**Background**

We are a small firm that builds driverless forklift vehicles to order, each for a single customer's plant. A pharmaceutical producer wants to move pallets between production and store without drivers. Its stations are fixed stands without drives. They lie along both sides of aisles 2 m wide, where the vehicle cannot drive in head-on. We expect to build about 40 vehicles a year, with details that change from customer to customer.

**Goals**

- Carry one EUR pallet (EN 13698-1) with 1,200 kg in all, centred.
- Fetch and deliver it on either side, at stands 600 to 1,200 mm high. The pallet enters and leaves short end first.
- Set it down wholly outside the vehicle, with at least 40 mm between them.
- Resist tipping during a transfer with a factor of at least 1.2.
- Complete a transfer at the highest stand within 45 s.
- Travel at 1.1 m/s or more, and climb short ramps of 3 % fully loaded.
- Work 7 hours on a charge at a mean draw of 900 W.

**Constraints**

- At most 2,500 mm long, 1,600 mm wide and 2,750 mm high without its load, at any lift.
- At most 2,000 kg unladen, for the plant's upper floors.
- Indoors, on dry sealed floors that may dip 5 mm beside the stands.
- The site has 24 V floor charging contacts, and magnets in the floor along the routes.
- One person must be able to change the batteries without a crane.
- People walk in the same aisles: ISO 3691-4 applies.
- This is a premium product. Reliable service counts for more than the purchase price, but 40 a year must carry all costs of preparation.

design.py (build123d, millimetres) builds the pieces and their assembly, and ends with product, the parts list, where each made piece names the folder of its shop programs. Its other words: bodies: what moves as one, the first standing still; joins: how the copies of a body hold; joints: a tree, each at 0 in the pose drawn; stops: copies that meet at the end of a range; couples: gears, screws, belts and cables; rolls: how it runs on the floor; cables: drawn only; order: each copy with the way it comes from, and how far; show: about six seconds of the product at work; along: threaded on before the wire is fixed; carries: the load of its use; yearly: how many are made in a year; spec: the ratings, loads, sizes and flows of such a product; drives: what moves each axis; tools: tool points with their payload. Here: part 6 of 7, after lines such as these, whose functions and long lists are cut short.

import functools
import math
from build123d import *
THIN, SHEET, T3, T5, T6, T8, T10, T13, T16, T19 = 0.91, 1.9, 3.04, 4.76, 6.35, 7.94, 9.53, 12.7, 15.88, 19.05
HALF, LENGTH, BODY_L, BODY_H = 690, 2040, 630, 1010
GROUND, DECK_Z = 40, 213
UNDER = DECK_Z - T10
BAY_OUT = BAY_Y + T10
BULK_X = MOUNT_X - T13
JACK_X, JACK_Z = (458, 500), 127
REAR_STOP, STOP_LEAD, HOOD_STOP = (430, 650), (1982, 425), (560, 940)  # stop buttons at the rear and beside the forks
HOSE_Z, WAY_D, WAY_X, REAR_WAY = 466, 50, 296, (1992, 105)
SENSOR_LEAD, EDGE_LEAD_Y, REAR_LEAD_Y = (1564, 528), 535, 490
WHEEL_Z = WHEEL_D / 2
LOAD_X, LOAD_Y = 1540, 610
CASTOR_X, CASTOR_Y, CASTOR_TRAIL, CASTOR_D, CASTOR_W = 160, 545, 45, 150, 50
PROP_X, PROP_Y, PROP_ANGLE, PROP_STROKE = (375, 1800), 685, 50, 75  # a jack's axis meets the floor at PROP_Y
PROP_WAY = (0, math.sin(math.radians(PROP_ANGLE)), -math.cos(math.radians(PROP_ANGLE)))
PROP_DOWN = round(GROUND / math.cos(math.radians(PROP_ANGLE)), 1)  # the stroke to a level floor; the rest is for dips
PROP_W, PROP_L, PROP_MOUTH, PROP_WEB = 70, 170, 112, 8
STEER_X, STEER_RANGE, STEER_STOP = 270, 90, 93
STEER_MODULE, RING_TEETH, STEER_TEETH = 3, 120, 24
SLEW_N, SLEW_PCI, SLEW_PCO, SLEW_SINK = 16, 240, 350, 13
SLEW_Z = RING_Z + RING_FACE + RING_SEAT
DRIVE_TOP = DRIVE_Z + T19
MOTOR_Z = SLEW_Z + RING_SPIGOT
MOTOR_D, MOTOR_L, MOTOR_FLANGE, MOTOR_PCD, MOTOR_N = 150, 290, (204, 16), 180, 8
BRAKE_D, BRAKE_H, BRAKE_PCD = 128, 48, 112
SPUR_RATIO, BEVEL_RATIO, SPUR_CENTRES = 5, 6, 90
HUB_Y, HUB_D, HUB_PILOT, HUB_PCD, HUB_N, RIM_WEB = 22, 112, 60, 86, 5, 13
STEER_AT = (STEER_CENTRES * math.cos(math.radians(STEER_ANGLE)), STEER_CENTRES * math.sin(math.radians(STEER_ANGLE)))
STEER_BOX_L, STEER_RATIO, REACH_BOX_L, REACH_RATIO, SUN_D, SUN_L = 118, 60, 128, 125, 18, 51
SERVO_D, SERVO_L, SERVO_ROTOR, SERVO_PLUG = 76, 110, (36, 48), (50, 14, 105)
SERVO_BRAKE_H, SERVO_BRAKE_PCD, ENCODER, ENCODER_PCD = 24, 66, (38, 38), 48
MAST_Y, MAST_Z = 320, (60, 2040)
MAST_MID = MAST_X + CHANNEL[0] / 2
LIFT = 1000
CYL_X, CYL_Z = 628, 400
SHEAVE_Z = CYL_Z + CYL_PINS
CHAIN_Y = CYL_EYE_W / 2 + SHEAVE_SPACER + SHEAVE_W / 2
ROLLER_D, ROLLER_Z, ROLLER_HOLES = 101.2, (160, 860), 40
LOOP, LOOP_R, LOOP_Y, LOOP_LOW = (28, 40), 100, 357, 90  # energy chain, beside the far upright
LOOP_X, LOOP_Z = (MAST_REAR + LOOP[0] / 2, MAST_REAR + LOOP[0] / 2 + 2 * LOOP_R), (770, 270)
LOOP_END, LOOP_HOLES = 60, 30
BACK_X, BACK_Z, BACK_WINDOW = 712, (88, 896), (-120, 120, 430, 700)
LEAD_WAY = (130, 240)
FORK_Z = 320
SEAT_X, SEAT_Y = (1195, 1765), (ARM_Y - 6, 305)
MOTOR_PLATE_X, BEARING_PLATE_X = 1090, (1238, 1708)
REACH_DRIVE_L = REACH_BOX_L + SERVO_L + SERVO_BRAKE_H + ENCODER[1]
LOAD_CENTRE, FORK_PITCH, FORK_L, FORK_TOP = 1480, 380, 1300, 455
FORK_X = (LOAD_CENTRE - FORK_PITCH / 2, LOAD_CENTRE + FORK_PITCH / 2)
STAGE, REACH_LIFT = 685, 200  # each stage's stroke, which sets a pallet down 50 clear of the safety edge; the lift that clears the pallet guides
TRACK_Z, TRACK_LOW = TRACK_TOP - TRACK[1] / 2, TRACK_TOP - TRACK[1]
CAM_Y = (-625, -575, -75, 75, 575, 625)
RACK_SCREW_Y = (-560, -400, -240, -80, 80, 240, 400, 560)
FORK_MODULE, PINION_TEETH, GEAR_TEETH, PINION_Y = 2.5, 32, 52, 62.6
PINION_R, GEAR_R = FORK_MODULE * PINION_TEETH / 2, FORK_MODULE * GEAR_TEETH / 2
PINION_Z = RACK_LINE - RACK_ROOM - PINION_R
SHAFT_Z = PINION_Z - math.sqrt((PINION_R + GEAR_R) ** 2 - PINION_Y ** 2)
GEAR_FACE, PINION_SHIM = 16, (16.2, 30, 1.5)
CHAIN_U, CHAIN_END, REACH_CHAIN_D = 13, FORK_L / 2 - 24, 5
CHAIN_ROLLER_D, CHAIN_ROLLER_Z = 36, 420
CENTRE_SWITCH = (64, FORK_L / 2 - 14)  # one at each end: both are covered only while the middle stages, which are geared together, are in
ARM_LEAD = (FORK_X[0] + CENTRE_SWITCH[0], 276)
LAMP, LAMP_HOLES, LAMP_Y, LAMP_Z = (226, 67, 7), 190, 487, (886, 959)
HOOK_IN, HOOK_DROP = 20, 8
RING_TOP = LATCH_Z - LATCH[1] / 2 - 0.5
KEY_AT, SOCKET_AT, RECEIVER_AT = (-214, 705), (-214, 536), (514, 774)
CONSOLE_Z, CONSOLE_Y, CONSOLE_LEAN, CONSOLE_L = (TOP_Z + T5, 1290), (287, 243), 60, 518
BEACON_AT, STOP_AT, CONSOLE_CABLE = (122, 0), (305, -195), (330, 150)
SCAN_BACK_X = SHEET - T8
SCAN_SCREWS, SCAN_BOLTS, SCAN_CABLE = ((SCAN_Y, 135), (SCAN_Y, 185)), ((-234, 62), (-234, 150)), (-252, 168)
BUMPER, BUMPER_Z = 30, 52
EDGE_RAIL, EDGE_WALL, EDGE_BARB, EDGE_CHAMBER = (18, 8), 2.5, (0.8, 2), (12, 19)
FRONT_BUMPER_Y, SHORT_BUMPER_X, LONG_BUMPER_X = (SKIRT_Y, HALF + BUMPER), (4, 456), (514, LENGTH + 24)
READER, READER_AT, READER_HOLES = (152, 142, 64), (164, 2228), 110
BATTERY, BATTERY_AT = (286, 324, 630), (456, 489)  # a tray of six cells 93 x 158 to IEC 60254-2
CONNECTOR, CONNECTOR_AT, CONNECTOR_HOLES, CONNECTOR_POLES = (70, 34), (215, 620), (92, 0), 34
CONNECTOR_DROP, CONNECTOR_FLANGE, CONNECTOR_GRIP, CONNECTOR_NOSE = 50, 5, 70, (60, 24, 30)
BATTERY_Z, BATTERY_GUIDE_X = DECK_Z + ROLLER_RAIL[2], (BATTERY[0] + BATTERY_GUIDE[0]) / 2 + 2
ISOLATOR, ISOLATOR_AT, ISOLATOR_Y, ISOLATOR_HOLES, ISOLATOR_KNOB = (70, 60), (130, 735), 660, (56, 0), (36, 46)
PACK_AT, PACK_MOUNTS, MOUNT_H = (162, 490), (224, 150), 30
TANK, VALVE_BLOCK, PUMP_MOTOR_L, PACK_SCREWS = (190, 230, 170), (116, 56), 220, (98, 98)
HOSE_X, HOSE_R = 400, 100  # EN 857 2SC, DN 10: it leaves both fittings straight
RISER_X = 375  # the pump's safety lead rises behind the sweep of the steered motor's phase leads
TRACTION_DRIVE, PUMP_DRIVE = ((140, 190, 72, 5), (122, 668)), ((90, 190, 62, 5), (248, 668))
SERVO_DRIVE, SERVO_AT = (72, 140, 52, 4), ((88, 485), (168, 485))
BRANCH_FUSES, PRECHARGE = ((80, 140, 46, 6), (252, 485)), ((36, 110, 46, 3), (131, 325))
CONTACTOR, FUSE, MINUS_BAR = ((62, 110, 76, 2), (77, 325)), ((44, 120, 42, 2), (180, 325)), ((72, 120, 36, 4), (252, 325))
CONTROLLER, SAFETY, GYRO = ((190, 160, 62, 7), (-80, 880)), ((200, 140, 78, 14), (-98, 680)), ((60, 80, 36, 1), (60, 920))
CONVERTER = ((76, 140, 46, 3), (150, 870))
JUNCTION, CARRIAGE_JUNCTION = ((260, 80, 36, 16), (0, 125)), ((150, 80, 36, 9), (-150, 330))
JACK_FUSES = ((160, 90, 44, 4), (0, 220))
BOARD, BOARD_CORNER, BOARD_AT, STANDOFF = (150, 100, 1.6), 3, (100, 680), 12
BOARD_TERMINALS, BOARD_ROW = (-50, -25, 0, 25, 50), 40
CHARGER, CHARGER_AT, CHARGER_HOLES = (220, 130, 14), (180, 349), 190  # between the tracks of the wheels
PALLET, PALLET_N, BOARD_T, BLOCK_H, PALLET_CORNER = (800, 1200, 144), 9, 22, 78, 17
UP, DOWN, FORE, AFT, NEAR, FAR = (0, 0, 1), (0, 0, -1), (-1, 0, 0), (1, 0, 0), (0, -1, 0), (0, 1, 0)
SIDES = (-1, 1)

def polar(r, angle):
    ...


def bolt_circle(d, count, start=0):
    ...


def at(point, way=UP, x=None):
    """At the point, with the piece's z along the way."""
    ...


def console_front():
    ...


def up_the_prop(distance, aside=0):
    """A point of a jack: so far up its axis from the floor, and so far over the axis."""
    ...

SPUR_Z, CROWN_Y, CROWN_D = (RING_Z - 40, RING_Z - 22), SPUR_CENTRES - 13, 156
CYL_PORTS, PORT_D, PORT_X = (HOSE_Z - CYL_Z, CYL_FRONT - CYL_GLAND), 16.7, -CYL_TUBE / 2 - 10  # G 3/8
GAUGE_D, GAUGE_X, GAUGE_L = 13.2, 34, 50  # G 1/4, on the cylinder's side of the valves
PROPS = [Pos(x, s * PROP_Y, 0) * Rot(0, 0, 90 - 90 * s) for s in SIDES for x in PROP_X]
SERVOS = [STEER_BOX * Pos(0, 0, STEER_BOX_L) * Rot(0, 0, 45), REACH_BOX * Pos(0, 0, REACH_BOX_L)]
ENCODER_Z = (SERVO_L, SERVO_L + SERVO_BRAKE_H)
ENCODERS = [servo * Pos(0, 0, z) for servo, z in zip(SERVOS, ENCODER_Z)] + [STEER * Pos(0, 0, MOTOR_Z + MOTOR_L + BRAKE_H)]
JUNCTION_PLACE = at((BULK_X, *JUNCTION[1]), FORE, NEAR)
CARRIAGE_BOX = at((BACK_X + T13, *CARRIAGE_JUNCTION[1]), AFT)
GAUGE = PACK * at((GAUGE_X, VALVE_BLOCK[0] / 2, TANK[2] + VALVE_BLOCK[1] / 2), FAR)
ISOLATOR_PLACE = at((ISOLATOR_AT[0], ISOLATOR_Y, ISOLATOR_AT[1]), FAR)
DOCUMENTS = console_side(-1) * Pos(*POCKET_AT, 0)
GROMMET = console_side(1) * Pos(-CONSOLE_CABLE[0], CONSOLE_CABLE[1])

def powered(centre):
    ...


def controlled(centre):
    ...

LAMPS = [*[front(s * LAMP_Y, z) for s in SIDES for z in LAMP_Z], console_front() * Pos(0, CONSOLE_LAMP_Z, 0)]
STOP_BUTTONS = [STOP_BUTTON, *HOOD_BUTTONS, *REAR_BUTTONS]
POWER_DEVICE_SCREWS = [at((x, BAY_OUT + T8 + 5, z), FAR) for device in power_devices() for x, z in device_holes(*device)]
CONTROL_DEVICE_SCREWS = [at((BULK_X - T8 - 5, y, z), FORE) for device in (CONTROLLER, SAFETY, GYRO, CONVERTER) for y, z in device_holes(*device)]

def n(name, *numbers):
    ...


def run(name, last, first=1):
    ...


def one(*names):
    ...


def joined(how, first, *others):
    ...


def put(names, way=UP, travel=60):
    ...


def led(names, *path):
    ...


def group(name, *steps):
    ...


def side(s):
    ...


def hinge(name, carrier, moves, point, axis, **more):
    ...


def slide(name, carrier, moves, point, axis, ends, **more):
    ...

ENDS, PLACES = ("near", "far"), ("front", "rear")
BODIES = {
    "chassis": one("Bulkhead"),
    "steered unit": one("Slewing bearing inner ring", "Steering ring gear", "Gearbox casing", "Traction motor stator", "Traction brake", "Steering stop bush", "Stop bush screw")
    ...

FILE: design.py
JOINTS = [
    hinge("steering", "chassis", "steered unit", (STEER_X, 0, SLEW_Z), UP, range=[-STEER_RANGE, STEER_RANGE]),
    hinge("steering pinion", "chassis", "steering pinion", (STEER_X + STEER_AT[0], STEER_AT[1], DRIVE_TOP), UP),
    hinge("steering rotor", "chassis", "steering rotor", SERVOS[0].position, UP),
    hinge("traction", "steered unit", "drive wheel", (STEER_X, 0, WHEEL_Z), NEAR),
    hinge("layshaft", "steered unit", "layshaft", (STEER_X, SPUR_CENTRES, SPUR_Z[0]), UP),
    hinge("traction rotor", "steered unit", "traction rotor", (STEER_X, 0, MOTOR_Z), UP),
    slide("lift", "chassis", "carriage", (MAST_MID, 0, ROLLER_Z[0]), UP, (0, LIFT)),
    slide("ram", "chassis", "ram", (CYL_X, 0, SHEAVE_Z), UP, (0, LIFT / 2)),
    hinge("reach shaft", "carriage", "reach shaft", (MOTOR_PLATE_X, 0, SHAFT_Z), AFT),
    hinge("reach rotor", "carriage", "reach rotor", SERVOS[1].position, AFT),
]
COUPLES = [
    {"follows": "steering pinion", "drive": "steering", "ratio": -RING_TEETH / STEER_TEETH, "between": one("Steering pinion", "Steering ring gear")},
    {"follows": "steering rotor", "drive": "steering pinion", "ratio": STEER_RATIO, "between": one("Steering gearbox sun", "Steering gearbox shaft"), "unit": True},
    {"follows": "layshaft", "drive": "traction", "ratio": BEVEL_RATIO, "between": one("Gearbox layshaft", "Gearbox output hub"), "unit": True},
    {"follows": "traction rotor", "drive": "layshaft", "ratio": -SPUR_RATIO, "between": one("Gearbox input pinion", "Gearbox layshaft"), "unit": True},
    {"follows": "ram", "drive": "lift", "ratio": 0.5, "cable": True},
]
STOPS = [{"joint": "lift", "at": 0, "between": one("Combined roller", "Mast stop")}, {"joint": "lift", "at": LIFT, "between": ["Combined roller-2", "Mast stop-3"]}]
JOINS = []
JACKS = [f"{end} {place} jack" for end in ENDS for place in PLACES]
PROPPED = {jack: PROP_DOWN for jack in JACKS}
for k, (jack, prop) in enumerate(zip(JACKS, PROPS), 1):
    BODIES[jack] = n("Floor jack ram", k)
    axis = Plane(prop * at(up_the_prop(PROP_MOUTH), PROP_WAY))
    JOINTS.append(slide(jack, "chassis", jack, axis.origin, axis.z_dir, (0, PROP_STROKE)))
    STOPS += [{"joint": jack, "at": end, "between": n("Floor jack ram", k) + n("Floor jack case", k)} for end in (0, PROP_STROKE)]
for k, (s, end) in enumerate(zip(SIDES, ENDS), 1):
    BODIES[f"{end} load wheel"] = n("Load wheel hub", k) + n("Tyre", k) + n("Wheel bearing outer ring", 2 * k - 1, 2 * k)
    BODIES[f"{end} castor"], BODIES[f"{end} castor wheel"] = n("Castor fork", k), n("Castor wheel", k)
    BODIES[f"{end} sheave"] = n("Sheave", k) + n("Sheave bearing outer ring", 2 * k - 1, 2 * k)
    JOINTS += [hinge(f"{end} load wheel", "chassis", f"{end} load wheel", (LOAD_X, s * LOAD_Y, WHEEL_Z), NEAR),
               hinge(f"{end} castor", "chassis", f"{end} castor", (CASTOR_X, s * CASTOR_Y, UNDER), UP),
               hinge(f"{end} castor wheel", f"{end} castor", f"{end} castor wheel", (CASTOR_X + CASTOR_TRAIL, s * CASTOR_Y, CASTOR_D / 2), NEAR),
               hinge(f"{end} sheave", "ram", f"{end} sheave", (CYL_X, s * CHAIN_Y, SHEAVE_Z), FAR)]
    deck, outer, inner, wall = (f"{name}-{k}" for name in ("Deck", "Leg outer wall", "Leg inner wall", "Centre wall"))
    cheeks, posts, guide = n("Inner wheel cheek", k) + n("Outer wheel cheek", k), n("Corner post", 2 * k - 1, 2 * k), f"{end.title()} pallet guide side-1"
    JOINS += [  # MAG fillet welds; the covers are TIG welded and ground
        *joined("weld", deck, outer, inner, wall, *one("Front plate", "Rear plate", "Bulkhead"), *cheeks, *posts, f"Pallet guide face-{k}", guide, *n("Battery guide", 2 * k - 1, 2 * k)),
        *joined("weld", f"Leg floor-{k}", outer, inner, "Front plate-1"), *joined("weld", "Front plate-1", outer, inner, wall), *joined("weld", "Rear plate-1", outer, inner),
        *joined("weld", inner, *one("Bulkhead", "Rear beam")), *joined("weld", wall, "Bulkhead-1", f"Drive ledge-{k}", f"Top rail-{k}", f"Shoulder ring-{k}"),
        *joined("weld", f"Shoulder ring-{k}", posts[0], f"Bar seat-{k}"), *joined("weld", f"Wheel arch-{k}", *cheeks, f"Pallet rest-{k}"), [f"Pallet guide face-{k}", guide, "weld"],
        [deck, f"Stop post-{k}", "weld"], ["Front panel-1", f"Panel rib-{k}", "weld"], *joined("press", wall, *run("Panel pin", 3 * k, 3 * k - 2)),
        *joined("press", f"Fork seat-{k}", *n("Fork dowel", k, k + 2)), *[[f"{place} bumper rail-{k}", f"{place} bumper-{k}", "snap"] for place in ("Front", "Short", "Long")],
        *joined("weld", f"{end.title()} upright-1", *one("Lower mast mount", "Upper mast mount", "Mast cross bar", "Mast head plate"), f"Ring lug-{k}", f"Mast wear strip-{k}"),
        ["Lower mast mount-1", f"Cylinder lug-{k}", "weld"], [f"{end.title()} hood-1", f"{end.title()} hood top-1", "weld"],
        *joined("weld", f"Carriage arm-{k}", *one("Carriage back", "Carriage tie", "Reach motor plate"), *run("Carriage box plate", 2), *run("Bearing plate", 2), f"Fork seat-{k}"),
        *joined("weld", f"Carriage box plate-{k}", *one("Carriage back", "Reach motor plate")),
        *[join for gusset in n("Carriage gusset", k, k + 2) for join in joined("weld", gusset, f"Carriage arm-{k}", "Carriage back-1")],
        *joined("weld", "Sensor rail-1", f"Sensor plate-{k}", f"Rail spacer-{k}"),
        *joined("press", f"Load wheel hub-{k}", *n("Wheel bearing outer ring", 2 * k - 1, 2 * k)),
        *joined("press", f"Sheave-{k}", *n("Sheave bearing outer ring", 2 * k - 1, 2 * k)),
        [f"Battery socket-{k}", f"Battery plug-{k}", "snap"], ["Foot pin-1", f"Large circlip-{k}", "snap"], ["Sheave pin-1", f"Large circlip-{k + 2}", "snap"],
        [f"{end.title()} hood-1", f"Body rub strip-{k}", "glue"], [outer, f"Leg rub strip-{k}", "glue"],
    ]
for k, (x, place) in enumerate(zip(FORK_X, PLACES), 1):
    middle, tine, stage = f"{place} middle stage", f"{place} tine", "reach" if k == 1 else "rear reach"
    track, screws = f"Fork track-{k}", len(RACK_SCREW_Y)
    BODIES[middle] = [track, f"Rack-{k}"] + n("Chain sprocket", 2 * k - 1, 2 * k) + [copy for name in ("Rack screw", "Rack shim") for copy in run(name, screws * k, screws * (k - 1) + 1)]
    BODIES[tine] = n("Tine", k) + run("Tine roller", 12 * k, 12 * k - 11) + run("Tine roller shim", 12 * k, 12 * k - 11) + n("Tine pin", 2 * k - 1, 2 * k)
    BODIES[tine] += n("Tine chain anchor", 2 * k - 1, 2 * k) + run("Tine anchor screw", 4 * k, 4 * k - 3)
    JOINTS += [slide(stage, "carriage", middle, (x, 0, TRACK_Z), FAR, (-STAGE, STAGE), after={"lift": REACH_LIFT, **PROPPED}), slide(tine, middle, tine, (x, 0, TRACK_Z), FAR, (-STAGE, STAGE))]
    COUPLES.append({"follows": tine, "drive": stage, "ratio": 1, "cable": True})
    for j, (s, end) in enumerate(zip(SIDES, ENDS), 2 * k - 1):
        BODIES[f"{place} {end} pinion"] = n("Fork pinion", j) + n("Pinion bush", j)
        JOINTS.append(hinge(f"{place} {end} pinion", "carriage", f"{place} {end} pinion", (x, s * PINION_Y, PINION_Z), AFT))
        JOINS += [[f"Fork pinion-{j}", f"Pinion bush-{j}", "press"], [f"Pinion pin-{j}", f"Small circlip-{j}", "snap"], [f"Spine cover-{j}", f"Fork spine-{j}", "weld"],
                  *joined("weld", f"Fork base-{k}", f"Fork spine-{j}", f"Fork end block-{j}"), *joined("weld", f"Fork end block-{j}", *n("Fork spine", 2 * k - 1, 2 * k))]
        STOPS += [{"joint": stage, "at": s * STAGE, "between": [track, f"Fork stop screw-{j}"]}, {"joint": tine, "at": s * STAGE, "between": [f"Tine pin-{j}", track]}]
# Each rack runs on two pinions; over the last 100 mm of a stroke it has left the trailing one, and the leading one drives alone. A couple names one of the two
COUPLES += [
    {"follows": "front near pinion", "drive": "reach", "ratio": -math.degrees(1 / PINION_R), "between": one("Fork pinion", "Rack")},
    {"follows": "reach shaft", "drive": "front near pinion", "ratio": -PINION_TEETH / GEAR_TEETH, "between": one("Reach gear", "Fork pinion")},
    *[{"follows": pinion, "drive": "reach shaft", "ratio": -GEAR_TEETH / PINION_TEETH, "between": [f"Fork pinion-{j}", f"Reach gear-{(j + 1) // 2}"]}
      for j, pinion in enumerate(("front far pinion", "rear near pinion", "rear far pinion"), 2)],
    {"follows": "reach rotor", "drive": "reach shaft", "ratio": REACH_RATIO, "between": one("Reach gearbox sun", "Reach gearbox shaft"), "unit": True},
    {"follows": "rear reach", "drive": "rear near pinion", "ratio": -math.radians(PINION_R), "between": ["Rack-2", "Fork pinion-3"]},
]
BODIES["front tine"] += run("Pallet", PALLET_N)

JOINS += [
    ["Front plate-1", "Latch keeper-1", "weld"], *joined("weld", "Charger seat-1", "Centre wall-2", "Leg inner wall-2"), ["Shoulder ring-2", "Isolator plate-1", "weld"],
    ["Far upright-1", "Mast chain plate-1", "weld"], ["Carriage arm-2", "Carriage chain plate-1", "weld"], ["Upper mast mount-1", "Cylinder saddle-1", "weld"],
    *joined("weld", "Mast column-1", *one("Upper mast mount", "Mast cross bar", "Mast head plate")), *joined("weld", "Near upright-1", *one("Mast side rail", "Mast side tab")),
    *joined("weld", "Carriage back-1", *one("Chain bracket", "Carriage tie")), *joined("weld", "Console shell-1", *one("Console foot", "Console front", "Console back")),
    *joined("weld", "Scanner back plate-1", *one("Scanner hood", "Scanner guard")), ["Scanner hood-1", "Scanner lid-1", "weld"],
    *joined("weld", "Boom-1", *one("Boom foot", "Boom arm")), ["Boom arm-1", "Boom plate-1", "weld"],
    ["Load wheel hub-1", "Tyre-1", "glue"], ["Load wheel hub-2", "Tyre-2", "glue"], ["Drive wheel rim-1", "Tyre-3", "glue"],
    ["Traction motor rotor-1", "Gearbox input pinion-1", "press"],
    ["Servo motor rotor-1", "Steering gearbox sun-1", "press"], ["Servo motor rotor-2", "Reach gearbox sun-1", "press"],
    ["Near upright-1", "Rating plate-1", "glue"], ["Console shell-1", "Document pocket-1", "glue"], ["Job papers-1", "Document pocket-1", "rests"],
    *joined("snap", "Near hood-1", *n("Latch", 1, 2)), ["Far hood-1", "Latch-3", "snap"], *joined("snap", "Front panel-1", *n("Latch", 4, 5)),
    *[[f"Emergency stop button body-{k}", f"Emergency stop contacts-{k}", "snap"] for k in range(1, len(STOP_BUTTONS) + 1)],
    ["Main switch-1", "Main switch contacts-1", "snap"], ["Rear bumper rail-1", "Rear bumper-1", "snap"],
    *joined("clamp", "Boom arm-1", *one("Side camera", "Camera clamp")),
    ["Pallet-1", "Tine-1", "rests"], *[[f"Pallet-{k + 1}", f"Pallet-{k}", "rests"] for k in range(1, PALLET_N)],
]


def leg_steps(k, s):
    return [put(f"Leg inner wall-{k}", side(s)), put(f"Leg floor-{k}", DOWN), put(f"Leg outer wall-{k}", side(s))]


def deck_steps(k, s):
    return [put(f"Deck-{k}", side(s), 450), put(n("Inner wheel cheek", k) + n("Outer wheel cheek", k), UP, 300), put(f"Wheel arch-{k}", UP, 120), put(f"Pallet rest-{k}"),
            put(f"Pallet guide face-{k}"), put(f"{ENDS[k - 1].title()} pallet guide side-1"), put(n("Battery guide", 2 * k - 1, 2 * k)),
            put(n("Corner post", 2 * k - 1, 2 * k), side(s)), put(f"Shoulder ring-{k}", side(s), 400), put(f"Bar seat-{k}", side(s))]


def wheel_steps(k, s):
    inner, outer = 2 * k - 1, 2 * k
    return [group(f"load wheel {k}", put(f"Load wheel hub-{k}"), put(f"Tyre-{k}", side(s), 90),
                  put(n("Wheel bearing outer ring", inner) + n("Wheel bearing inner ring", inner), side(-s), 30), put(f"Wheel sleeve-{k}", side(s), 70),
                  put(n("Wheel bearing outer ring", outer) + n("Wheel bearing inner ring", outer), side(s), 30)),
            put(f"@load wheel {k}", DOWN, 240), put(f"Wheel spacer-{k}", DOWN, 140), put(f"Load axle-{k}", side(s), 150),
            put(f"Axle cap-{k}", side(-s), 200), put(f"Axle bolt-{k}", side(-s), 220),
            put(n("Castor plate", k) + n("Castor fork", k) + n("Castor wheel", k), DOWN, 200), put(run("Castor screw", 4 * k, 4 * k - 3), DOWN, 200),
            put(n("Floor jack case", inner, outer) + n("Floor jack ram", inner, outer), DOWN, 200), put(run("Floor jack screw", 8 * k, 8 * k - 7), DOWN, 200),
            put(n("Leg grommet", k, k + 2) + n("Centre wall grommet", k), side(-s), 25), put(n("Sensor grommet", inner, outer), UP, 25),
            put(n("Battery roller rail", inner, outer)), put(run("Roller rail screw", 4 * k, 4 * k - 3), UP, 30)]


def sheave_steps(k, s):
    inner, outer = 2 * k - 1, 2 * k
    return [group(f"sheave {k}", put(f"Sheave-{k}"), put(n("Sheave bearing outer ring", inner) + n("Sheave bearing inner ring", inner), side(-s), 30),
                  put(f"Sheave spacer-{3 * k - 1}", side(s), 30), put(n("Sheave bearing outer ring", outer) + n("Sheave bearing inner ring", outer), side(s), 30)),
            put(f"Sheave spacer-{3 * k - 2}", side(s), 70), put(f"@sheave {k}", side(s), 70), put(f"Sheave spacer-{3 * k}", side(s), 30),
            put(f"Crosshead roller-{k}", side(s), 30), put(f"Large circlip-{k + 2}", side(s), 20)]


def roller_steps(roller, hand, way):
    return [put(run(name, hand * len(CAM_Y), (hand - 1) * len(CAM_Y) + 1), way, 20) for name in (f"{roller} shim", roller)]


def tensioner_steps(hand, s):
    return [put(f"Tension screw-{hand}", side(s), 50), put(f"Tension shim-{hand}", side(-s), 35), put(f"Base chain anchor-{hand}", side(-s), 25)]


def fork_steps(k):
    a, b = 2 * k - 1, 2 * k
    shims, screws = (run(name, k * len(RACK_SCREW_Y), (k - 1) * len(RACK_SCREW_Y) + 1) for name in ("Rack shim", "Rack screw"))
    return [group(f"rack {k}", put(f"Rack-{k}"), put(f"Chain sprocket-{a}", AFT, 30), put(f"Chain sprocket-{b}", FORE, 30)),
            group(f"middle stage {k}", put(f"Fork track-{k}"), put(shims, DOWN), put(f"@rack {k}", DOWN, 70), put(screws)),
            group(f"tine {k}", put(f"Tine-{k}"), *roller_steps("Tine roller", a, FORE), *roller_steps("Tine roller", b, AFT)),
            group(f"fork {k}", put(f"Fork base-{k}"), put(n("Fork spine", a, b)), put(n("Fork end block", a, b), UP, 100), put(f"Spine cover-{a}", AFT), put(f"Spine cover-{b}", FORE),
                  *roller_steps("Base roller", a, AFT), *roller_steps("Base roller", b, FORE), *tensioner_steps(a, 1), *tensioner_steps(b, -1), put(f"@middle stage {k}", FAR, FORK_L + 20),
                  *[step for j in (a, b) for step in (group(f"pinion {j}", put(f"Fork pinion-{j}"), put(f"Pinion bush-{j}", AFT, 40)), put(f"@pinion {j}", DOWN, 100))],
                  put(run("Pinion shim", 4 * k, 4 * k - 3), DOWN, 100), put(n("Pinion pin", a, b), FORE, 120), put(n("Small circlip", a, b), AFT, 50),
                  put(f"Fork stop-{a}", AFT), put(f"Fork stop-{b}", FORE), put(n("Fork stop screw", a, b) + n("Tine switch", a, b) + run("Centre switch", 2) * (k == 1), DOWN, 90),
                  put(f"@tine {k}", FAR, FORK_L + 20), put(f"Tine chain anchor-{a}", FAR), put(f"Tine chain anchor-{b}", NEAR),
                  put(n("Tine pin", a, b) + run("Tine anchor screw", 4 * k, 4 * k - 3)))]


def servo_steps(k, way, *brake):
    return [put(n("Servo motor stator", k) + n("Servo motor rotor", k), way, 50), put(run("Servo motor screw", 4 * k, 4 * k - 3), way, SERVO_L + 20), *brake,
            put(f"Motor encoder-{k}", way, 50), put(n("Motor encoder screw", 2 * k - 1, 2 * k), way, 50)]


def latch_step(k, way):
    return led(f"Latch-{k}", [10 * v for v in way], (0, 0, HOOK_DROP + 0.1), [30 * v for v in way])


def button_steps(k, nut, way):
    behind = [-v for v in way]
    return [put(n("Emergency stop button body", k) + n("Emergency stop button head", k), way, 60), put(f"Panel nut-{nut}", behind, 30),
            put(f"Emergency stop contacts-{k}", behind, 20)]


def bumper_steps(name):
    return [put(run(f"Front {name}", 2), FORE), put(f"Rear {name}-1", AFT), *[put(n(f"Short {name}", k) + n(f"Long {name}", k), side(s)) for k, s in enumerate(SIDES, 1)]]


def lamp_steps(*numbers, way=FORE):
    return [step for k in numbers for step in (put(n("Signal lamp", k) + n("Signal lamp lens", k), way, 20), put(n("Lamp screw", 2 * k - 1, 2 * k), [-v for v in way], 20))]


CONSOLE_OUT = tuple(Plane(console_front()).z_dir)
ORDER = [
    put("Bulkhead-1"), put(run("Centre wall", 2), FORE), put("Front plate-1", FORE), put("Latch keeper-1", AFT), put("Drive ledge-1", FAR), put("Drive ledge-2", NEAR),
    put(run("Top rail", 2)), *leg_steps(1, -1), *leg_steps(2, 1), put("Charger seat-1", DOWN), put("Rear beam-1", UP, 170), put("Rear plate-1", AFT),
    *deck_steps(1, -1), *deck_steps(2, 1), put("Isolator plate-1", FAR), put(run("Stop post", 2)), *button_steps(4, 7, AFT), *button_steps(5, 8, AFT),
    put(one("Rear scanner", "Rear scanner window"), AFT, 110), put(run("Rear scanner screw", 2), AFT, 110),
    put(run("Eye bolt", 2)), *wheel_steps(1, -1), *wheel_steps(2, 1),
    put("Charging contacts-1", DOWN), put(run("Charging contact screw", 2), DOWN), put("Magnet guidance sensor-1", AFT), put(run("Guidance sensor screw", 2), AFT, 30),
    put("Deck grommet-1", UP, 25), put(n("Plate grommet", 1, 2), FORE, 25),
    put(one("Junction box", "Jack fuse box"), FORE), led(run("Junction box screw", 4) + run("Jack fuse box screw", 4), (-60, 0, 0), (0, 0, -280)),
    group("scanner housing", put("Scanner back plate-1"), put(one("Scanner hood", "Scanner guard"), FORE), put("Scanner lid-1")),
    put("@scanner housing", FORE), put(run("Scanner housing screw", 2), AFT, 30), put(run("Scanner flange screw", 2), FORE, 30),
    put(one("Safety scanner", "Safety scanner window"), DOWN, 200), put(run("Scanner screw", 2), AFT, 40),
    group("carriage", put("Carriage arm-1"), put(one("Carriage back", "Reach motor plate") + run("Bearing plate", 2), FAR), put(run("Carriage box plate", 2), FAR, 500),
          put("Carriage arm-2", FAR), put("Carriage tie-1"), put(one("Chain bracket") + run("Carriage gusset", 4), FORE, 160), put(run("Fork seat", 2)), put("Carriage chain plate-1", FAR),
          put(n("Plate grommet", 3, 4), AFT, 25), put("Arm grommet-1", FAR, 30), put("Arm grommet-2", NEAR, 30),
          led("Carriage junction box-1", (130, 0, 0), (0, 0, 700)), led(run("Carriage box screw", 4), (130, 0, 0), (0, 0, 700)), put(run("Fork sensor", 3)), put(run("Fork sensor screw", 6)),
          put("Energy chain end-2", FORE), put(n("Energy chain screw", 3, 4), FORE, 40), put(n("Roller shim", 1, 2), NEAR), put(n("Roller shim", 3, 4), FAR),
          put(n("Combined roller", 1, 2), NEAR), put(n("Combined roller", 3, 4), FAR),
          put(run("Roller screw", 8), FAR, 40), put(run("Roller screw", 16, 9), NEAR, 40), put("Wire stud-1", FORE, 20),
          put(n("Anchor nut", 3, 4)), put(n("Chain anchor", 3, 4), UP, 90), put(n("Anchor nut", 7, 8), DOWN, 40),
          group("reach shaft", put("Reach shaft-1"), put(n("Key", 3, 4), FAR, 20), put("Reach gear-1", FORE, 180), put("Reach gear-2", AFT, 120), put(n("Gear set screw", 2, 3), FAR, 20),
                put(one("Shaft bearing housing", "Shaft bearing inner ring"), FORE, 100), put(n("Shaft bearing housing", 2) + n("Shaft bearing inner ring", 2), AFT),
                put("Key-2", FAR, 20), put("Reach coupling-1", FORE), put("Coupling set screw-2", FAR, 20)),
          put("@reach shaft", UP, 200), put(n("Shaft bearing washer", 1, 2), FORE, 20), put(n("Shaft bearing screw", 1, 2), FORE, 40),
          put(n("Shaft bearing washer", 3, 4), AFT, 20), put(n("Shaft bearing screw", 3, 4), AFT, 40), put(run("Bearing set screw", 2)),
          group("reach drive", put(one("Reach gearbox casing", "Reach gearbox shaft", "Reach gearbox sun")), put("Key-5", FAR, 20),
                *servo_steps(2, FORE, put("Reach brake-1", FORE, 50), put(run("Reach brake screw", 3), FORE, 50))),
          led("@reach drive", (-60, 0, 0), (0, 0, 200), (150, 0, 0), (0, 0, 600)), led(run("Reach gearbox screw", 4), (-REACH_DRIVE_L + 10, 0, 0), (0, 0, 200), (150, 0, 0), (0, 0, 600)), put("Coupling set screw-1", FAR, 20)),
    group("far upright", put("Far upright-1"), put("Mast wear strip-2", NEAR), put("Mast chain plate-1", FAR)),
    group("mast", put("Near upright-1"), put("Mast wear strip-1", FAR), put(one("Lower mast mount", "Upper mast mount", "Mast cross bar", "Mast head plate"), FORE), put("@far upright", AFT),
          put(run("Cylinder lug", 2) + one("Cylinder saddle", "Mast column"), AFT), put(one("Ring lug", "Mast side rail"), NEAR), put("Ring lug-2", FAR), put("Mast side tab-1", AFT),
          put("Rating plate-1", NEAR), put("Lifting eye-1", FORE), put(run("Lifting eye bolt", 4) + run("Head buffer", 2), FORE), put("Energy chain end-1", AFT), put(n("Energy chain screw", 1, 2), AFT, 40),
          put(one("Lift cylinder barrel", "Lift cylinder rod"), UP, 1700), put(one("Burst valve", "Cylinder breather"), FORE), put("Foot pin-1", FAR, 100),
          put("Large circlip-1", NEAR, 20), put("Large circlip-2", FAR, 20), put("Height encoder-1", AFT), put(run("Encoder screw", 2), AFT, 30),
          put(n("Anchor nut", 1, 2)), put(n("Chain anchor", 1, 2), UP, 90), put(n("Anchor nut", 5, 6), DOWN, 40),
          put("Mast stop-1", FAR), put("Mast stop-2", NEAR), put(n("Mast stop screw", 1, 2), FAR, 40), put(n("Mast stop screw", 3, 4), NEAR, 40),
          put("@carriage", UP, 2000), put("Mast stop-3", FAR), put("Mast stop-4", NEAR), put(n("Mast stop screw", 5, 6), FAR, 40), put(n("Mast stop screw", 7, 8), NEAR, 40),
          put("Sheave pin-1", FAR, 110), *sheave_steps(1, -1), *sheave_steps(2, 1), put(run("Crosshead guide bar", 2), UP, 950), put(run("Guide bar screw", 8), AFT),
          put(n("Proximity switch", 2, 3), AFT), put(run("Switch screw", 6, 3), AFT, 40)),
    led("@mast", (30, 0, 0), (0, 0, 1100)), put(run("Mast bolt", 8), FORE, 40),
    *fork_steps(1), *fork_steps(2), led(["@fork 1", "@fork 2"], (-GEAR_FACE - 1, 0, 0), (0, 0, 200)), put(run("Fork screw", 8) + run("Fork dowel", 4), DOWN, 40),
    *[led(n("Gear guard", j, j + 2), (0, s * (GEAR_R + 7), 0), (0, 0, -340)) for j, s in ((1, 1), (2, -1))], put(run("Gear guard washer", 8), DOWN, 340), put(run("Gear guard screw", 8), DOWN, 340),
    put(run("Pallet sensor bracket", 2)), put(run("Bracket screw", 4)), put("Pallet sensor-1", NEAR), put("Pallet sensor-2", FAR), put("Pallet sensor nut-1", FAR, 30), put("Pallet sensor nut-2", NEAR, 30),
    group("control plate", put("Control plate-1"), put(one("Vehicle controller", "Safety controller", "Gyroscope", "Converter") + run("Standoff", 6), FORE), put("Relay board-1", FORE),
          put(run("Board screw", 6) + run("Device screw", len(POWER_DEVICE_SCREWS) + len(CONTROL_DEVICE_SCREWS), len(POWER_DEVICE_SCREWS) + 1), FORE, 30)),
    put("@control plate", FORE, 560), put(run("Plate screw", 10, 7), FORE, 30),
    group("drive", put("Drive plate-1"), put(one("Slewing bearing outer ring", "Slewing bearing inner ring"), DOWN), put(run("Outer ring screw", SLEW_N), DOWN),
          put("Steering ring gear-1", DOWN), put(run("Ring gear screw", SLEW_N), DOWN),
          put(one("Gearbox casing", "Gearbox input pinion", "Gearbox layshaft", "Gearbox output hub"), DOWN), put(one("Traction motor stator", "Traction motor rotor"), UP, 120),
          put(run("Motor screw", MOTOR_N), UP, 80), put("Traction brake-1"), put(run("Brake screw", 3), UP, 70), put("Motor encoder-3"), put(n("Motor encoder screw", 5, 6)),
          group("drive wheel", put("Drive wheel rim-1"), put("Tyre-3", NEAR, 90)), put("@drive wheel", NEAR, 120), put(run("Wheel screw", HUB_N), NEAR),
          put(one("Steering gearbox casing", "Steering gearbox shaft", "Steering gearbox sun"), UP, 110), put(run("Steering gearbox screw", 4), UP, 40),
          *servo_steps(1, UP), put("Key-1", AFT, 8), put("Steering pinion-1", DOWN), put("Pinion end washer-1", DOWN, 20), put("Pinion end screw-1", DOWN, 30),
          put("Gear set screw-1", AFT, 10), put(one("Steering stop bush", "Steering stop", "Proximity switch")),
          put("Stop bush screw-1"), put(run("Steering stop screw", 3) + n("Switch screw", 1, 2), UP, 40)),
    led("@drive", (0, 0, 150), (-60, 0, 0), (0, 0, 65), (-500, 0, 0)), put(run("Drive plate screw", 6)), put(run("Panel pin", 3), FAR, 20), put(run("Panel pin", 6, 4), NEAR, 20),
    put(one("Harness edge trim", "Hose edge trim"), NEAR, 25), put("Harness edge trim-2", FAR, 25),
    group("power plate", put("Power plate-1"), put(one("Traction inverter", "Pump controller", "Branch fuse box", "Precharge unit", "Main contactor", "Main fuse", "Minus bar") + run("Servo controller", 2), FAR),
          put(run("Device screw", len(POWER_DEVICE_SCREWS)), FAR, 30)),
    put("@power plate", FAR, 200), led(run("Plate screw", 6), (0, 110, 0), (-400, 0, 0)),
    put(one("Battery", "Battery link cover"), NEAR, 400), put(n("Battery", 2) + n("Battery link cover", 2), FAR, 400),
    put("Battery stop-1", NEAR), put("Battery stop-2", FAR), put(run("Battery screw", 4), UP, 700), put(run("Battery bar", 2), UP, 120), put(run("Battery bar screw", 4), UP, 120),
    put("Battery isolator-1", NEAR), put(run("Isolator screw", 2), FAR, 30), put(run("Battery socket", 2), UP, 80), put(run("Battery socket screw", 4), UP, 30), put(run("Battery plug", 2), UP, 40),
    group("power pack", put(one("Oil tank", "Pump and valve block", "Pump motor")), put("Load pressure sensor-1", FAR, 100)),
    put(run("Rubber mount", 4), UP, 20), put("@power pack", FORE, 320), put(run("Tank screw", 4) + run("Pump screw", 4), UP, 800),
    group("console", put("Console foot-1"), put("Console shell-1"), put("Console front-1", FORE), put("Console back-1", AFT), *lamp_steps(5, way=CONSOLE_OUT),
          put(one("Beacon base", "Beacon dome")), put(run("Beacon screw", 2), DOWN, 30), *button_steps(1, 1, UP)),
    put("@console", UP, 100), put(run("Console screw", 6), UP, 20), put("Console grommet-1", tuple(Plane(GROMMET).z_dir), 20), put("Document pocket-1", NEAR), put("Job papers-1", tuple(Plane(DOCUMENTS).y_dir), 200),
    group("near hood", put("Near hood-1"), put("Near hood top-1"), *button_steps(2, 5, AFT), latch_step(1, FORE), latch_step(2, NEAR), *lamp_steps(1, 2), put("Body rub strip-1", NEAR)),
    group("far hood", put("Far hood-1"), put("Far hood top-1"), *button_steps(3, 6, AFT), latch_step(3, FAR), put("Body rub strip-2", FAR)),
    group("front panel", put("Front panel-1"), put(run("Panel rib", 2), AFT), latch_step(4, FORE), latch_step(5, FORE), *lamp_steps(3, 4), put(one("Main switch", "Infrared receiver"), FORE),
          put("Pendant socket-1", FORE), put("Pendant socket cap-1", FORE), put(n("Panel nut", 2, 3, 4), AFT, 40), put("Main switch contacts-1", AFT)),
    led("@near hood", (0, 0, HOOK_DROP + 1), (0, -450, 0)), led("@far hood", (0, 0, HOOK_DROP + 1), (0, 450, 0)), put(run("Hood screw", 4), AFT, 30),
    led("@front panel", (0, 0, HOOK_DROP + 1), (-250, 0, 0)), put(run("Panel screw", 2) + run("Small panel screw", 2), FORE, 30),
    put(run("Front skirt", 2), FORE), put(one("Short skirt", "Middle skirt", "Long skirt"), NEAR), put(n("Short skirt", 2) + n("Middle skirt", 2) + n("Long skirt", 2), FAR),
    put(run("Skirt screw", 8), FORE, 20), put(run("Skirt screw", 18, 9) + one("Leg rub strip"), NEAR, 20), put(run("Skirt screw", 28, 19) + n("Leg rub strip", 2), FAR, 20),
    *bumper_steps("bumper rail"),
    put(run("Bumper screw", 4), FORE), put(run("Bumper screw", 10, 5), NEAR), put(run("Bumper screw", 16, 11), FAR), put(run("Bumper screw", 20, 17), AFT),
    *bumper_steps("bumper"),
    put(one("Cable duct", "Cable clip"), FORE), put(run("Duct screw", 2), FORE), put(n("Cable clip", 2, 3), UP, 30),
    put(one("Support arm joint", "Support arm tube", "Support arm elbow"), FORE), put(run("Support arm screw", 2), FORE, 120),
    put(one("Panel computer", "Panel computer back"), DOWN), put(run("Computer back screw", 4), NEAR), put(run("Computer screw", 2), UP, 18),
    group("sensor rail", put("Sensor rail-1"), put(run("Rail spacer", 2), AFT), put("Sensor plate-1", NEAR), put("Sensor plate-2", FAR), put("Load overhang sensor-1", NEAR),
          put("Load overhang sensor-2", FAR), put(n("Sensor screw", 1, 2), FAR, 20), put(n("Sensor screw", 3, 4), NEAR, 20)),
    put("@sensor rail", FORE, 100), put(run("Rail screw", 2), FORE, 100),
    group("boom", put("Boom foot-1"), put("Boom-1", FORE), put("Boom arm-1"), put("Boom plate-1", NEAR), put(one("Code reader", "Code reader bezel", "Aerial"), NEAR),
          put(n("Camera screw", 1, 2), FAR, 30), put("Top camera-1", FAR), put(n("Camera screw", 3, 4), NEAR, 30), put("Camera clamp-1", AFT), put("Side camera-1", FORE),
          put(run("Clamp screw", 4), FORE, 100)),
    put("@boom", FORE), put(run("Boom screw", 4), FORE, 30),
    *[put(f"Pallet-{k}", UP, 200) for k in range(1, PALLET_N + 1)],
]


def to(**coordinates):
    return coordinates


def cable(d, start, *moves, body="chassis", r=None, finish="black rubber"):
    """Straight runs with round corners. A move changes some coordinates, or names the body that carries what follows; r: its corner's radius."""
    corners, bodies, radii = [Vector(start)], [body], []
    for move in moves:
        if isinstance(move, str):
            body = move
        else:
            corners.append(Vector([move.get(axis, old) for axis, old in zip("xyz", corners[-1])] if isinstance(move, dict) else move))
            bodies.append(body)
            radii.append(isinstance(move, dict) and move.get("r") or r or 3.4 * d)
    ways = [(b - a).normalized() for a, b in zip(corners, corners[1:])]
    through = [(bodies[0], corners[0], ways[0])]
    for carrier, corner, radius, before, after in zip(bodies[1:], corners[1:], radii, ways, ways[1:]):
        half = math.radians(before.get_angle(after)) / 2
        crown = corner + (after - before).normalized() * (radius / math.cos(half) - radius)
        bend = [(corner - before * radius * math.tan(half), before), (crown, (before + after).normalized()), (corner + after * radius * math.tan(half), after)]
        through += [(carrier, point, way) for point, way in bend if (point - through[-1][1]).length > 0.5]
    through.append((bodies[-1], corners[-1], ways[-1]))
    return {"d": d, "finish": finish, "through": [[carrier, [round(v, 2) for v in point], [round(v, 3) for v in way]] for carrier, point, way in through]}


def terminals(place, size):
    w, h, d, count = size
    return [tuple((place * Pos((k - (count - 1) / 2) * (w - 8) / count, h / 2 - 30, d)).position) for k in reversed(range(count))]


def face(device, dx, z):
    """A socket in the face of a unit on the power plate."""
    return device[1][0] + dx, BAY_OUT + T8 + device[0][2] - 8, z


def jumper(d, a, b, lane, **more):
    return cable(d, a, to(y=lane), to(x=b[0], z=b[2]), b, **more)


def into(terminal, x):
    """The last two moves to a terminal that faces forward or aft."""
    return (x, *terminal[1:]), terminal


RED, ORANGE, GREY, GUARD = ({"finish": f"{colour} rubber"} for colour in ("red", "orange", "grey", "yellow"))
INVERTER, PUMP, BRANCH, MAIN, SOFT_START, STRIP, MINUS = (terminals(powered(centre), size) for size, centre in (TRACTION_DRIVE, PUMP_DRIVE, BRANCH_FUSES, CONTACTOR, PRECHARGE, FUSE, MINUS_BAR))
STEER_DRIVE, REACH_DRIVE = ((SERVO_DRIVE, centre) for centre in SERVO_AT)
CUT_OFF = [tuple((ISOLATOR_PLACE * Pos(x, 0, -ISOLATOR[1] - 8)).position) for x in (-18, 18)]
STEER_SERVO, REACH_SERVO = (terminals(powered(centre), SERVO_DRIVE) for centre in SERVO_AT)
LOGIC, SAFE, YAW, DC_DC = (terminals(controlled(centre), size) for size, centre in (CONTROLLER, SAFETY, GYRO, CONVERTER))
EDGES, FORK_SOCKETS = terminals(JUNCTION_PLACE, JUNCTION[0]), terminals(CARRIAGE_BOX, CARRIAGE_JUNCTION[0])
UPPER_ROW, LOWER_ROW = ([tuple((controlled(BOARD_AT) * Pos(x, s * (BOARD_ROW + 5), STANDOFF + BOARD[2] + 5)).position) for x in BOARD_TERMINALS] for s in (1, -1))
POLE_Z, PLUG_TOP, SOCKET_LOW = BATTERY_Z + BATTERY[2] + 20, RING_TOP + CONNECTOR_FLANGE + CONNECTOR_GRIP, RING_TOP - CONNECTOR_DROP
PIN_X = [CONNECTOR_AT[0] + s * CONNECTOR_POLES / 2 for s in SIDES]  # minus and plus
POLE_IN, POLE_OUT = (BATTERY_AT[1] + s * (BATTERY[1] / 2 - 40) for s in SIDES)
PUMP_TOP = DECK_Z + MOUNT_H + TANK[2] + VALVE_BLOCK[1] + PUMP_MOTOR_L + 14
PORT_Z = DECK_Z + MOUNT_H + TANK[2] + VALVE_BLOCK[1] / 2
LOGIC_X, LOGIC_TOP, LOGIC_BOTTOM = 474, CONTROLLER[1][1] + CONTROLLER[0][1] / 2 - 16, CONTROLLER[1][1] - CONTROLLER[0][1] / 2 + 16
GLAND = tuple(GROMMET.position)
BRAKE_TOP, JUNCTION_TOP = MOTOR_Z + MOTOR_L + BRAKE_H, JUNCTION[1][1] + JUNCTION[0][1] / 2 - 16
JACK_BOX_TOP = JACK_FUSES[1][1] + JACK_FUSES[0][1] / 2 - 16
READER_BOTTOM = READER_AT[1] - READER[1] / 2
REACH_CHAIN_R = (CHAIN_ROLLER_D + REACH_CHAIN_D) / 2


def by_servo(k, x, y, z):
    return tuple((SERVOS[k] * Pos(x, y, z)).position)


STEER_PLUG, REACH_PLUG = (by_servo(k, SERVO_PLUG[0], 0, SERVO_PLUG[2]) for k in (0, 1))


def servo_lead(k, s, z, *last):
    """From the side of a servo motor's plug to its encoder or brake."""
    corners = [(56, s * SERVO_PLUG[1], 92), (56, s * 32, 92), (56, s * 32, z), *last]
    return cable(4, *[by_servo(k, *corner) for corner in corners], body=("chassis", "carriage")[k], **GREY)


def loop_bend():
    """The bend of the energy chain rises half as far as the carriage, as the ram does."""
    return "ram", to(z=LOOP_LOW, r=LOOP_R), to(x=LOOP_X[1], r=LOOP_R), "carriage"


def through_the_loop(y):
    """Between the far upright and the hood, and through the energy chain."""
    return to(y=MAST_Y + 9), to(x=BODY_L + 15), to(x=LOOP_X[0], y=y), *loop_bend()


def to_power_plate(x, z, lane, socket):
    """From the control plate through the far wall's window to the face of a unit."""
    return to(x=x), to(z=z), to(y=lane), to(x=socket[0]), to(z=socket[2]), socket


def to_carriage_box(k):
    """Through the carriage's cross plates to its junction box."""
    return to(z=LEAD_WAY[1]), to(y=4.4 * (k - 4) - LEAD_WAY[0]), to(x=800), *into(FORK_SOCKETS[k], 800)


def switch_lead(x, s, k):
    """From a switch under a fork, through the grommet in a carriage arm."""
    way_x, way_z = (centre + offset for centre, offset in zip(ARM_LEAD, bolt_circle(6, 3, 90)[k % 3]))
    along_the_arm = [] if abs(x - way_x) < 1 else [to(y=s * SEAT_Y[1]), to(x=way_x)]
    return cable(4, (x, s * CENTRE_SWITCH[1], FORK_Z - 16), to(z=way_z), *along_the_arm, to(y=s * 200), *to_carriage_box(k), body="carriage", **GREY)


def down_the_duct(x, y, dx, dz, socket):
    return to(x=x, y=y), to(z=1200), to(x=GLAND[0] + dx, y=356, z=GLAND[2] + dz), to(y=120), to(x=LOGIC_X, y=socket), to(z=LOGIC_TOP)


def from_near_socket(x, z):
    """Out of the underside of the near battery's socket, and up through the shoulder's ring."""
    return (x, -CONNECTOR_AT[1], SOCKET_LOW), to(z=710), to(y=-538), to(z=z)


def out_of_the_leg(k):
    """To the way through both walls, which has ten places."""
    x, z = bolt_circle(32, 10)[k]
    return to(x=WAY_X + x, z=WHEEL_Z + z)


def to_junction(s, k):
    """From inside a leg to the junction box; each side has eight sockets."""
    return out_of_the_leg(k), to(y=s * 275), to(x=455), *into(EDGES[::-s][k], 455)


def from_jack(s, rear, distance, lane):
    """Out of the front face of a jack's case; a rear jack's lead goes on in a lane along the leg's inner wall."""
    x, point = PROP_X[rear] - PROP_W / 2, up_the_prop(distance, -PROP_W / 4)
    return (x, s * (PROP_Y + point.Y), point.Z), *((to(x=x - 60), to(x=x - 160, y=s * lane)) if rear else ())


# Rails
#   24 V traction, 375 Ah, 200 A: two 12 V batteries, each by its own pole fuse, plug and socket, joined in series between the sockets -> isolator -> main fuse -> main contactor
#     -> traction inverter and pump controller, and by the branch fuses each servo controller (50 A) and the jack fuse box (60 A).
#     All minus leads return by the minus bar to the near socket. The vehicle drives or lifts, never both at once.
#     The precharge unit fills the controllers' capacitors before it closes the contactor.
#   24 V control, 10 A: branch fuse (15 A) ahead of the contactor -> converter, switched on by the main switch -> relay board (own fuse) -> controllers, sensors, lamps and coils.
#   24 V charge, 100 A: floor contacts -> their blocking diode -> main fuse -> isolator -> far socket.
# Drives
#   Traction motor, 170 A peak: traction inverter (200 A), three phase leads and an encoder lead. Its brake: relay board, through both stop relays.
#   Steering motor, 48 A peak: servo controller 1 (50 A), one hybrid cable to its plug, and a lead from there to its encoder.
#   Reach motor, 48 A peak: servo controller 2 (50 A), one hybrid cable through the energy chain to its plug, and leads to its encoder and brake.
#   Pump motor, 150 A: pump controller (200 A), three phase leads. Seat and lowering valve: relay board.
#   Four jacks, 13 A each: their own electronics; a two-core lead each from the jack fuse box (15 A, and its minus bar), and one for CAN and switches from the junction box.
# Inputs
#   Safety controller: three stop buttons, main switch, front scanner, traction and steering encoder, load pressure sensor, and the read-back of stop relays and contactor;
#     by the junction box two stop buttons, the rear scanner, seven safety edges, two pallet sensors and the jacks; by the carriage's box the centre switches, tine switches and fork sensors.
#     It switches the scanners' fields by speed and steering angle, and allows 0.3 m/s backwards and in a pivot.
#     Travel: only with all six fork switches covered and the jacks raised. A switch that disagrees with the reach encoder (a parted chain, a slipped limiter) stops the vehicle.
#     Jacks: each runs down until its load switch closes, which must be between 54 and 72 of its stroke; it then counts as down until it is driven again, and that only with the forks in.
#     Reaching out: only with four jacks down and under 1250 kg. Lifting: over 1250 kg, wherever the forks are, the pump's safe torque off stops it; lowering and drawing in stay free.
#     A scanner stops the vehicle by the drives' ramps and then their safe torque off;
#     a button or an edge also drops both force-guided stop relays, whose contacts in series hold the main contactor, the brake and the valves.
#   Vehicle controller: CAN to the safety controller, motor controllers, gyroscope, height encoder and guidance sensor; the proximity switches, overhang sensors,
#     pendant socket and receiver; Ethernet and supply to the panel computer and the code reader, which feeds both cameras. No fans.
CABLES = [
    *[cable(12, (BATTERY_AT[0], s * pole, POLE_Z), to(z=975), to(x=pin, y=s * CONNECTOR_AT[1]), to(z=PLUG_TOP), **colour)
      for s in SIDES for pole, pin, colour in zip((POLE_IN, POLE_OUT), PIN_X, ({}, RED))],
    cable(12, (PIN_X[1], CONNECTOR_AT[1], SOCKET_LOW), to(z=640), to(x=CUT_OFF[1][0], y=548), to(z=CUT_OFF[1][2]), CUT_OFF[1], **RED),
    cable(12, *from_near_socket(PIN_X[1], 850), to(y=400), to(x=PIN_X[0], y=535), to(z=700), to(y=CONNECTOR_AT[1]), to(z=SOCKET_LOW), **RED),  # the series link
    cable(12, *from_near_socket(PIN_X[0], 915), to(y=400), to(x=MINUS[2][0], y=565), to(z=MINUS[2][2]), MINUS[2]),
    *[cable(10, (CHARGER_AT[0] + 7 * s, CHARGER_AT[1], GROUND), to(z=252), to(y=480), to(x=stud[0], z=stud[2]), stud, **colour) for s, stud, colour in ((1, MINUS[1], {}), (-1, STRIP[1], RED))],
    jumper(12, CUT_OFF[0], STRIP[0], 525, **RED),
    jumper(12, STRIP[1], MAIN[0], 445, **RED), jumper(12, MAIN[1], INVERTER[0], 462, **RED), jumper(12, MAIN[1], PUMP[0], 478, **RED),
    jumper(12, MINUS[0], PUMP[1], 445), jumper(12, PUMP[1], INVERTER[1], 494),
    jumper(12, MAIN[1], BRANCH[2], 500, **RED), jumper(12, STRIP[1], BRANCH[5], 415, **RED),
    jumper(9, BRANCH[0], STEER_SERVO[0], 430, **RED), jumper(9, BRANCH[1], REACH_SERVO[0], 410, **RED), jumper(9, INVERTER[1], STEER_SERVO[1], 440), jumper(9, PUMP[1], REACH_SERVO[1], 440),
    *[jumper(4, pin, stud, 415, **RED) for pin, stud in zip(SOFT_START[::2], MAIN)], jumper(4, SOFT_START[1], face(CONTACTOR, -15, 300), 405),
    *[cable(7, stud, to(y=lane), to(z=end[2]), to(x=390, y=340), to(y=end[1]), end, **colour) for stud, lane, end, colour in ((BRANCH[4], 425, DC_DC[0], RED), (MINUS[1], 412, DC_DC[2], {}))],
    *[cable(8, (499, y, JACK_BOX_TOP), to(z=520), *to_power_plate(x, 896, lane, stud), **colour) for y, x, lane, stud, colour in ((55, 395, 440, BRANCH[3], RED), (40, 382, 455, MINUS[3], {}))],
    *[cable(10, phase, to(y=435), to(x=STEER_X + 14 * k, z=940), to(y=-75), to(z=790), "steered unit", to(y=91, z=740), to(z=MOTOR_Z + MOTOR_L - 10), **ORANGE)
      for k, phase in zip((-1, 0, 1), INVERTER[2:])],
    cable(6, face(TRACTION_DRIVE, 40, 690), to(y=520), to(x=STEER_X + 28, z=940), to(y=-50), to(z=820), "steered unit", to(x=STEER_X + 8, y=0, z=770), to(z=BRAKE_TOP + ENCODER[1]), **GREY),
    cable(10, STEER_SERVO[2], to(y=510), to(x=140, z=880), to(y=290), to(x=STEER_PLUG[0], y=STEER_PLUG[1]), STEER_PLUG, **ORANGE),
    *[servo_lead(k, -1, z + ENCODER[1] / 2, (*polar(ENCODER[0] / 2, -30), z + ENCODER[1] / 2)) for k, z in enumerate(ENCODER_Z)],
    servo_lead(1, 1, SERVO_L + SERVO_BRAKE_H / 2, (*polar(SERVO_D / 2, 30), SERVO_L + SERVO_BRAKE_H / 2)),
    *[cable(12, phase, to(y=425), to(x=205 + 16 * k, z=890), to(x=PACK_AT[0] + 26 * k, y=-PACK_AT[1]), to(z=PUMP_TOP), **ORANGE) for k, phase in zip((-1, 0, 1), PUMP[2:])],
    cable(11, REACH_SERVO[2], to(y=535), to(x=290, z=905), *through_the_loop(LOOP_Y - 6), to(z=420), to(y=150), to(x=780), to(y=REACH_PLUG[1], z=SHAFT_Z), REACH_PLUG, **ORANGE),
    cable(LOOP[0], (LOOP_X[0], LOOP_Y, LOOP_Z[0] - LOOP_END / 2), *loop_bend(), to(z=LOOP_Z[1] - LOOP_END / 2), finish="black plastic"),
    cable(17, (CYL_X + PORT_X - 30, 0, HOSE_Z), to(x=HOSE_X), to(y=-2 * HOSE_R), to(x=PACK_AT[0], z=PORT_Z), to(y=VALVE_BLOCK[0] / 2 + 22 - PACK_AT[1]), r=HOSE_R),  # hose, DN 10, two wire braids

    cable(7, DC_DC[1], to(x=425), to(z=765), to(x=UPPER_ROW[0][0]), UPPER_ROW[0]),
    *[cable(6, UPPER_ROW[k], to(z=z), to(y=y), to(z=LOGIC_BOTTOM), **GREY) for k, z, y in ((3, 785, 0), (4, 770, -25))],
    cable(6, LOWER_ROW[4], to(z=590), to(y=-20), to(z=SAFETY[1][1] - SAFETY[0][1] / 2 + 16), **GUARD),
    cable(5, LOWER_ROW[0], to(z=600), *to_power_plate(405, 894, 555, face(PRECHARGE, 0, 300))),
    cable(5, LOWER_ROW[1], to(z=590), to(x=395), to(z=760), to(x=STEER_X, y=40), "steered unit", to(z=BRAKE_TOP)),
    *[cable(5, output, to(z=580 + 5 * s), to(x=405), to(y=-250), to(x=104), to(x=PACK_AT[0] - 86, y=26 * s - PACK_AT[1]), to(z=PORT_Z + 18)) for s, output in zip(SIDES, LOWER_ROW[2:])],
    cable(5, UPPER_ROW[2], to(z=755), to(x=402), to(z=1200), to(x=BEACON_AT[0], y=BEACON_AT[1]), to(z=CONSOLE_Z[1])),
    *[cable(4, UPPER_ROW[1], to(z=778), to(x=412), to(z=948), to(y=s * LAMP_Y), to(x=60, z=z), to(x=0)) for s in SIDES for z in LAMP_Z],  # the near hood's two with in-line plugs
    cable(4, UPPER_ROW[1], to(z=778), to(x=412), to(z=1120), *[tuple((LAMPS[4] * Pos(0, 0, z)).position) for z in (-60, 0)]),

    *[cable(5, SAFE[k], to(x=400), to(z=HOOD_STOP[1]), to(y=s * HOOD_STOP[0]), to(x=BODY_L - 47), **GUARD) for s, k in zip(SIDES, (0, 11))],  # each with an in-line plug, so that its hood comes off
    cable(6, SAFE[1], to(x=380), to(y=SCAN_CABLE[0], z=680), to(x=36), to(z=SCAN_CABLE[1]), to(x=SCAN_BACK_X), **GUARD),
    cable(5, SAFE[2], to(x=395), to(y=KEY_AT[0] - 5, z=KEY_AT[1]), to(x=47), **GUARD),
    cable(5, SAFE[3], to(x=385), to(x=STOP_AT[0] - 5, y=STOP_AT[1]), to(z=CONSOLE_Z[1] - 47), **GUARD),
    cable(4, (47, KEY_AT[0] + 5, KEY_AT[1]), to(x=125), to(z=850), to(x=425, y=CONVERTER[1][0]), to(x=BULK_X - T8 - CONVERTER[0][2] + 8), **GREY),
    cable(4, (GAUGE * Pos(0, 0, GAUGE_L)).position, to(y=-270), to(z=660), *into(SAFE[4], 365), **GUARD),

    cable(8, (502, -100, JUNCTION_TOP), to(z=520), to(x=390, y=SAFE[5][1]), *into(SAFE[5], 390), **GUARD),
    cable(5, SAFE[6], to(x=380), to(z=790), to(x=STEER_X - 8, y=0), "steered unit", to(z=BRAKE_TOP + ENCODER[1]), **GUARD),
    cable(5, (ENCODERS[0] * Pos(0, 0, ENCODER[1])).position, to(z=830), to(x=370, y=SAFE[7][1]), *into(SAFE[7], 370), **GUARD),
    cable(7, SAFE[8], to(x=360), to(z=920), *through_the_loop(LOOP_Y + 7), to(z=440), to(y=CARRIAGE_JUNCTION[1][0]), to(x=BACK_X + T13 + 18),
          to(z=CARRIAGE_JUNCTION[1][1] + CARRIAGE_JUNCTION[0][1] / 2 - 16), **GUARD),
    cable(5, SAFE[9], *to_power_plate(350, 894, 485, face(TRACTION_DRIVE, -45, 610)), **GUARD),  # safe torque off, looped on to both servo controllers
    cable(5, SAFE[13], *to_power_plate(RISER_X, 894, 470, face(PUMP_DRIVE, 25, 650)), **GUARD),  # the pump's own safe torque off
    jumper(5, face(TRACTION_DRIVE, -20, 625), face(REACH_DRIVE, 15, 460), 404, **GUARD),
    jumper(5, face(REACH_DRIVE, -15, 460), face(STEER_DRIVE, 0, 460), 385, **GUARD),
    cable(4, SAFE[10], *to_power_plate(340, 894, 578, face(CONTACTOR, 15, 300)), **GUARD),  # mirror contact
    cable(5, SAFE[12], to(x=405), to(z=775), to(x=LOGIC_X, y=-50), to(z=LOGIC_BOTTOM), **GREY),  # CAN

    *[cable(4, (-EDGE_RAIL[1], s * EDGE_LEAD_Y, BUMPER_Z), to(x=26), to(y=s * 412, z=180), to(x=240), to(y=s * 450), *to_junction(s, 0), **GREY) for s in SIDES],
    *[cable(4, (x, s * (HALF + BUMPER / 2), BUMPER_Z + 11), to(x=turn), to(y=s * y), *to_junction(s, k), **GREY)
      for s in SIDES for x, turn, y, k in ((SHORT_BUMPER_X[1], JACK_X[0] + 14, 470, 1), (LONG_BUMPER_X[0], JACK_X[1] - 14, 460, 2))],
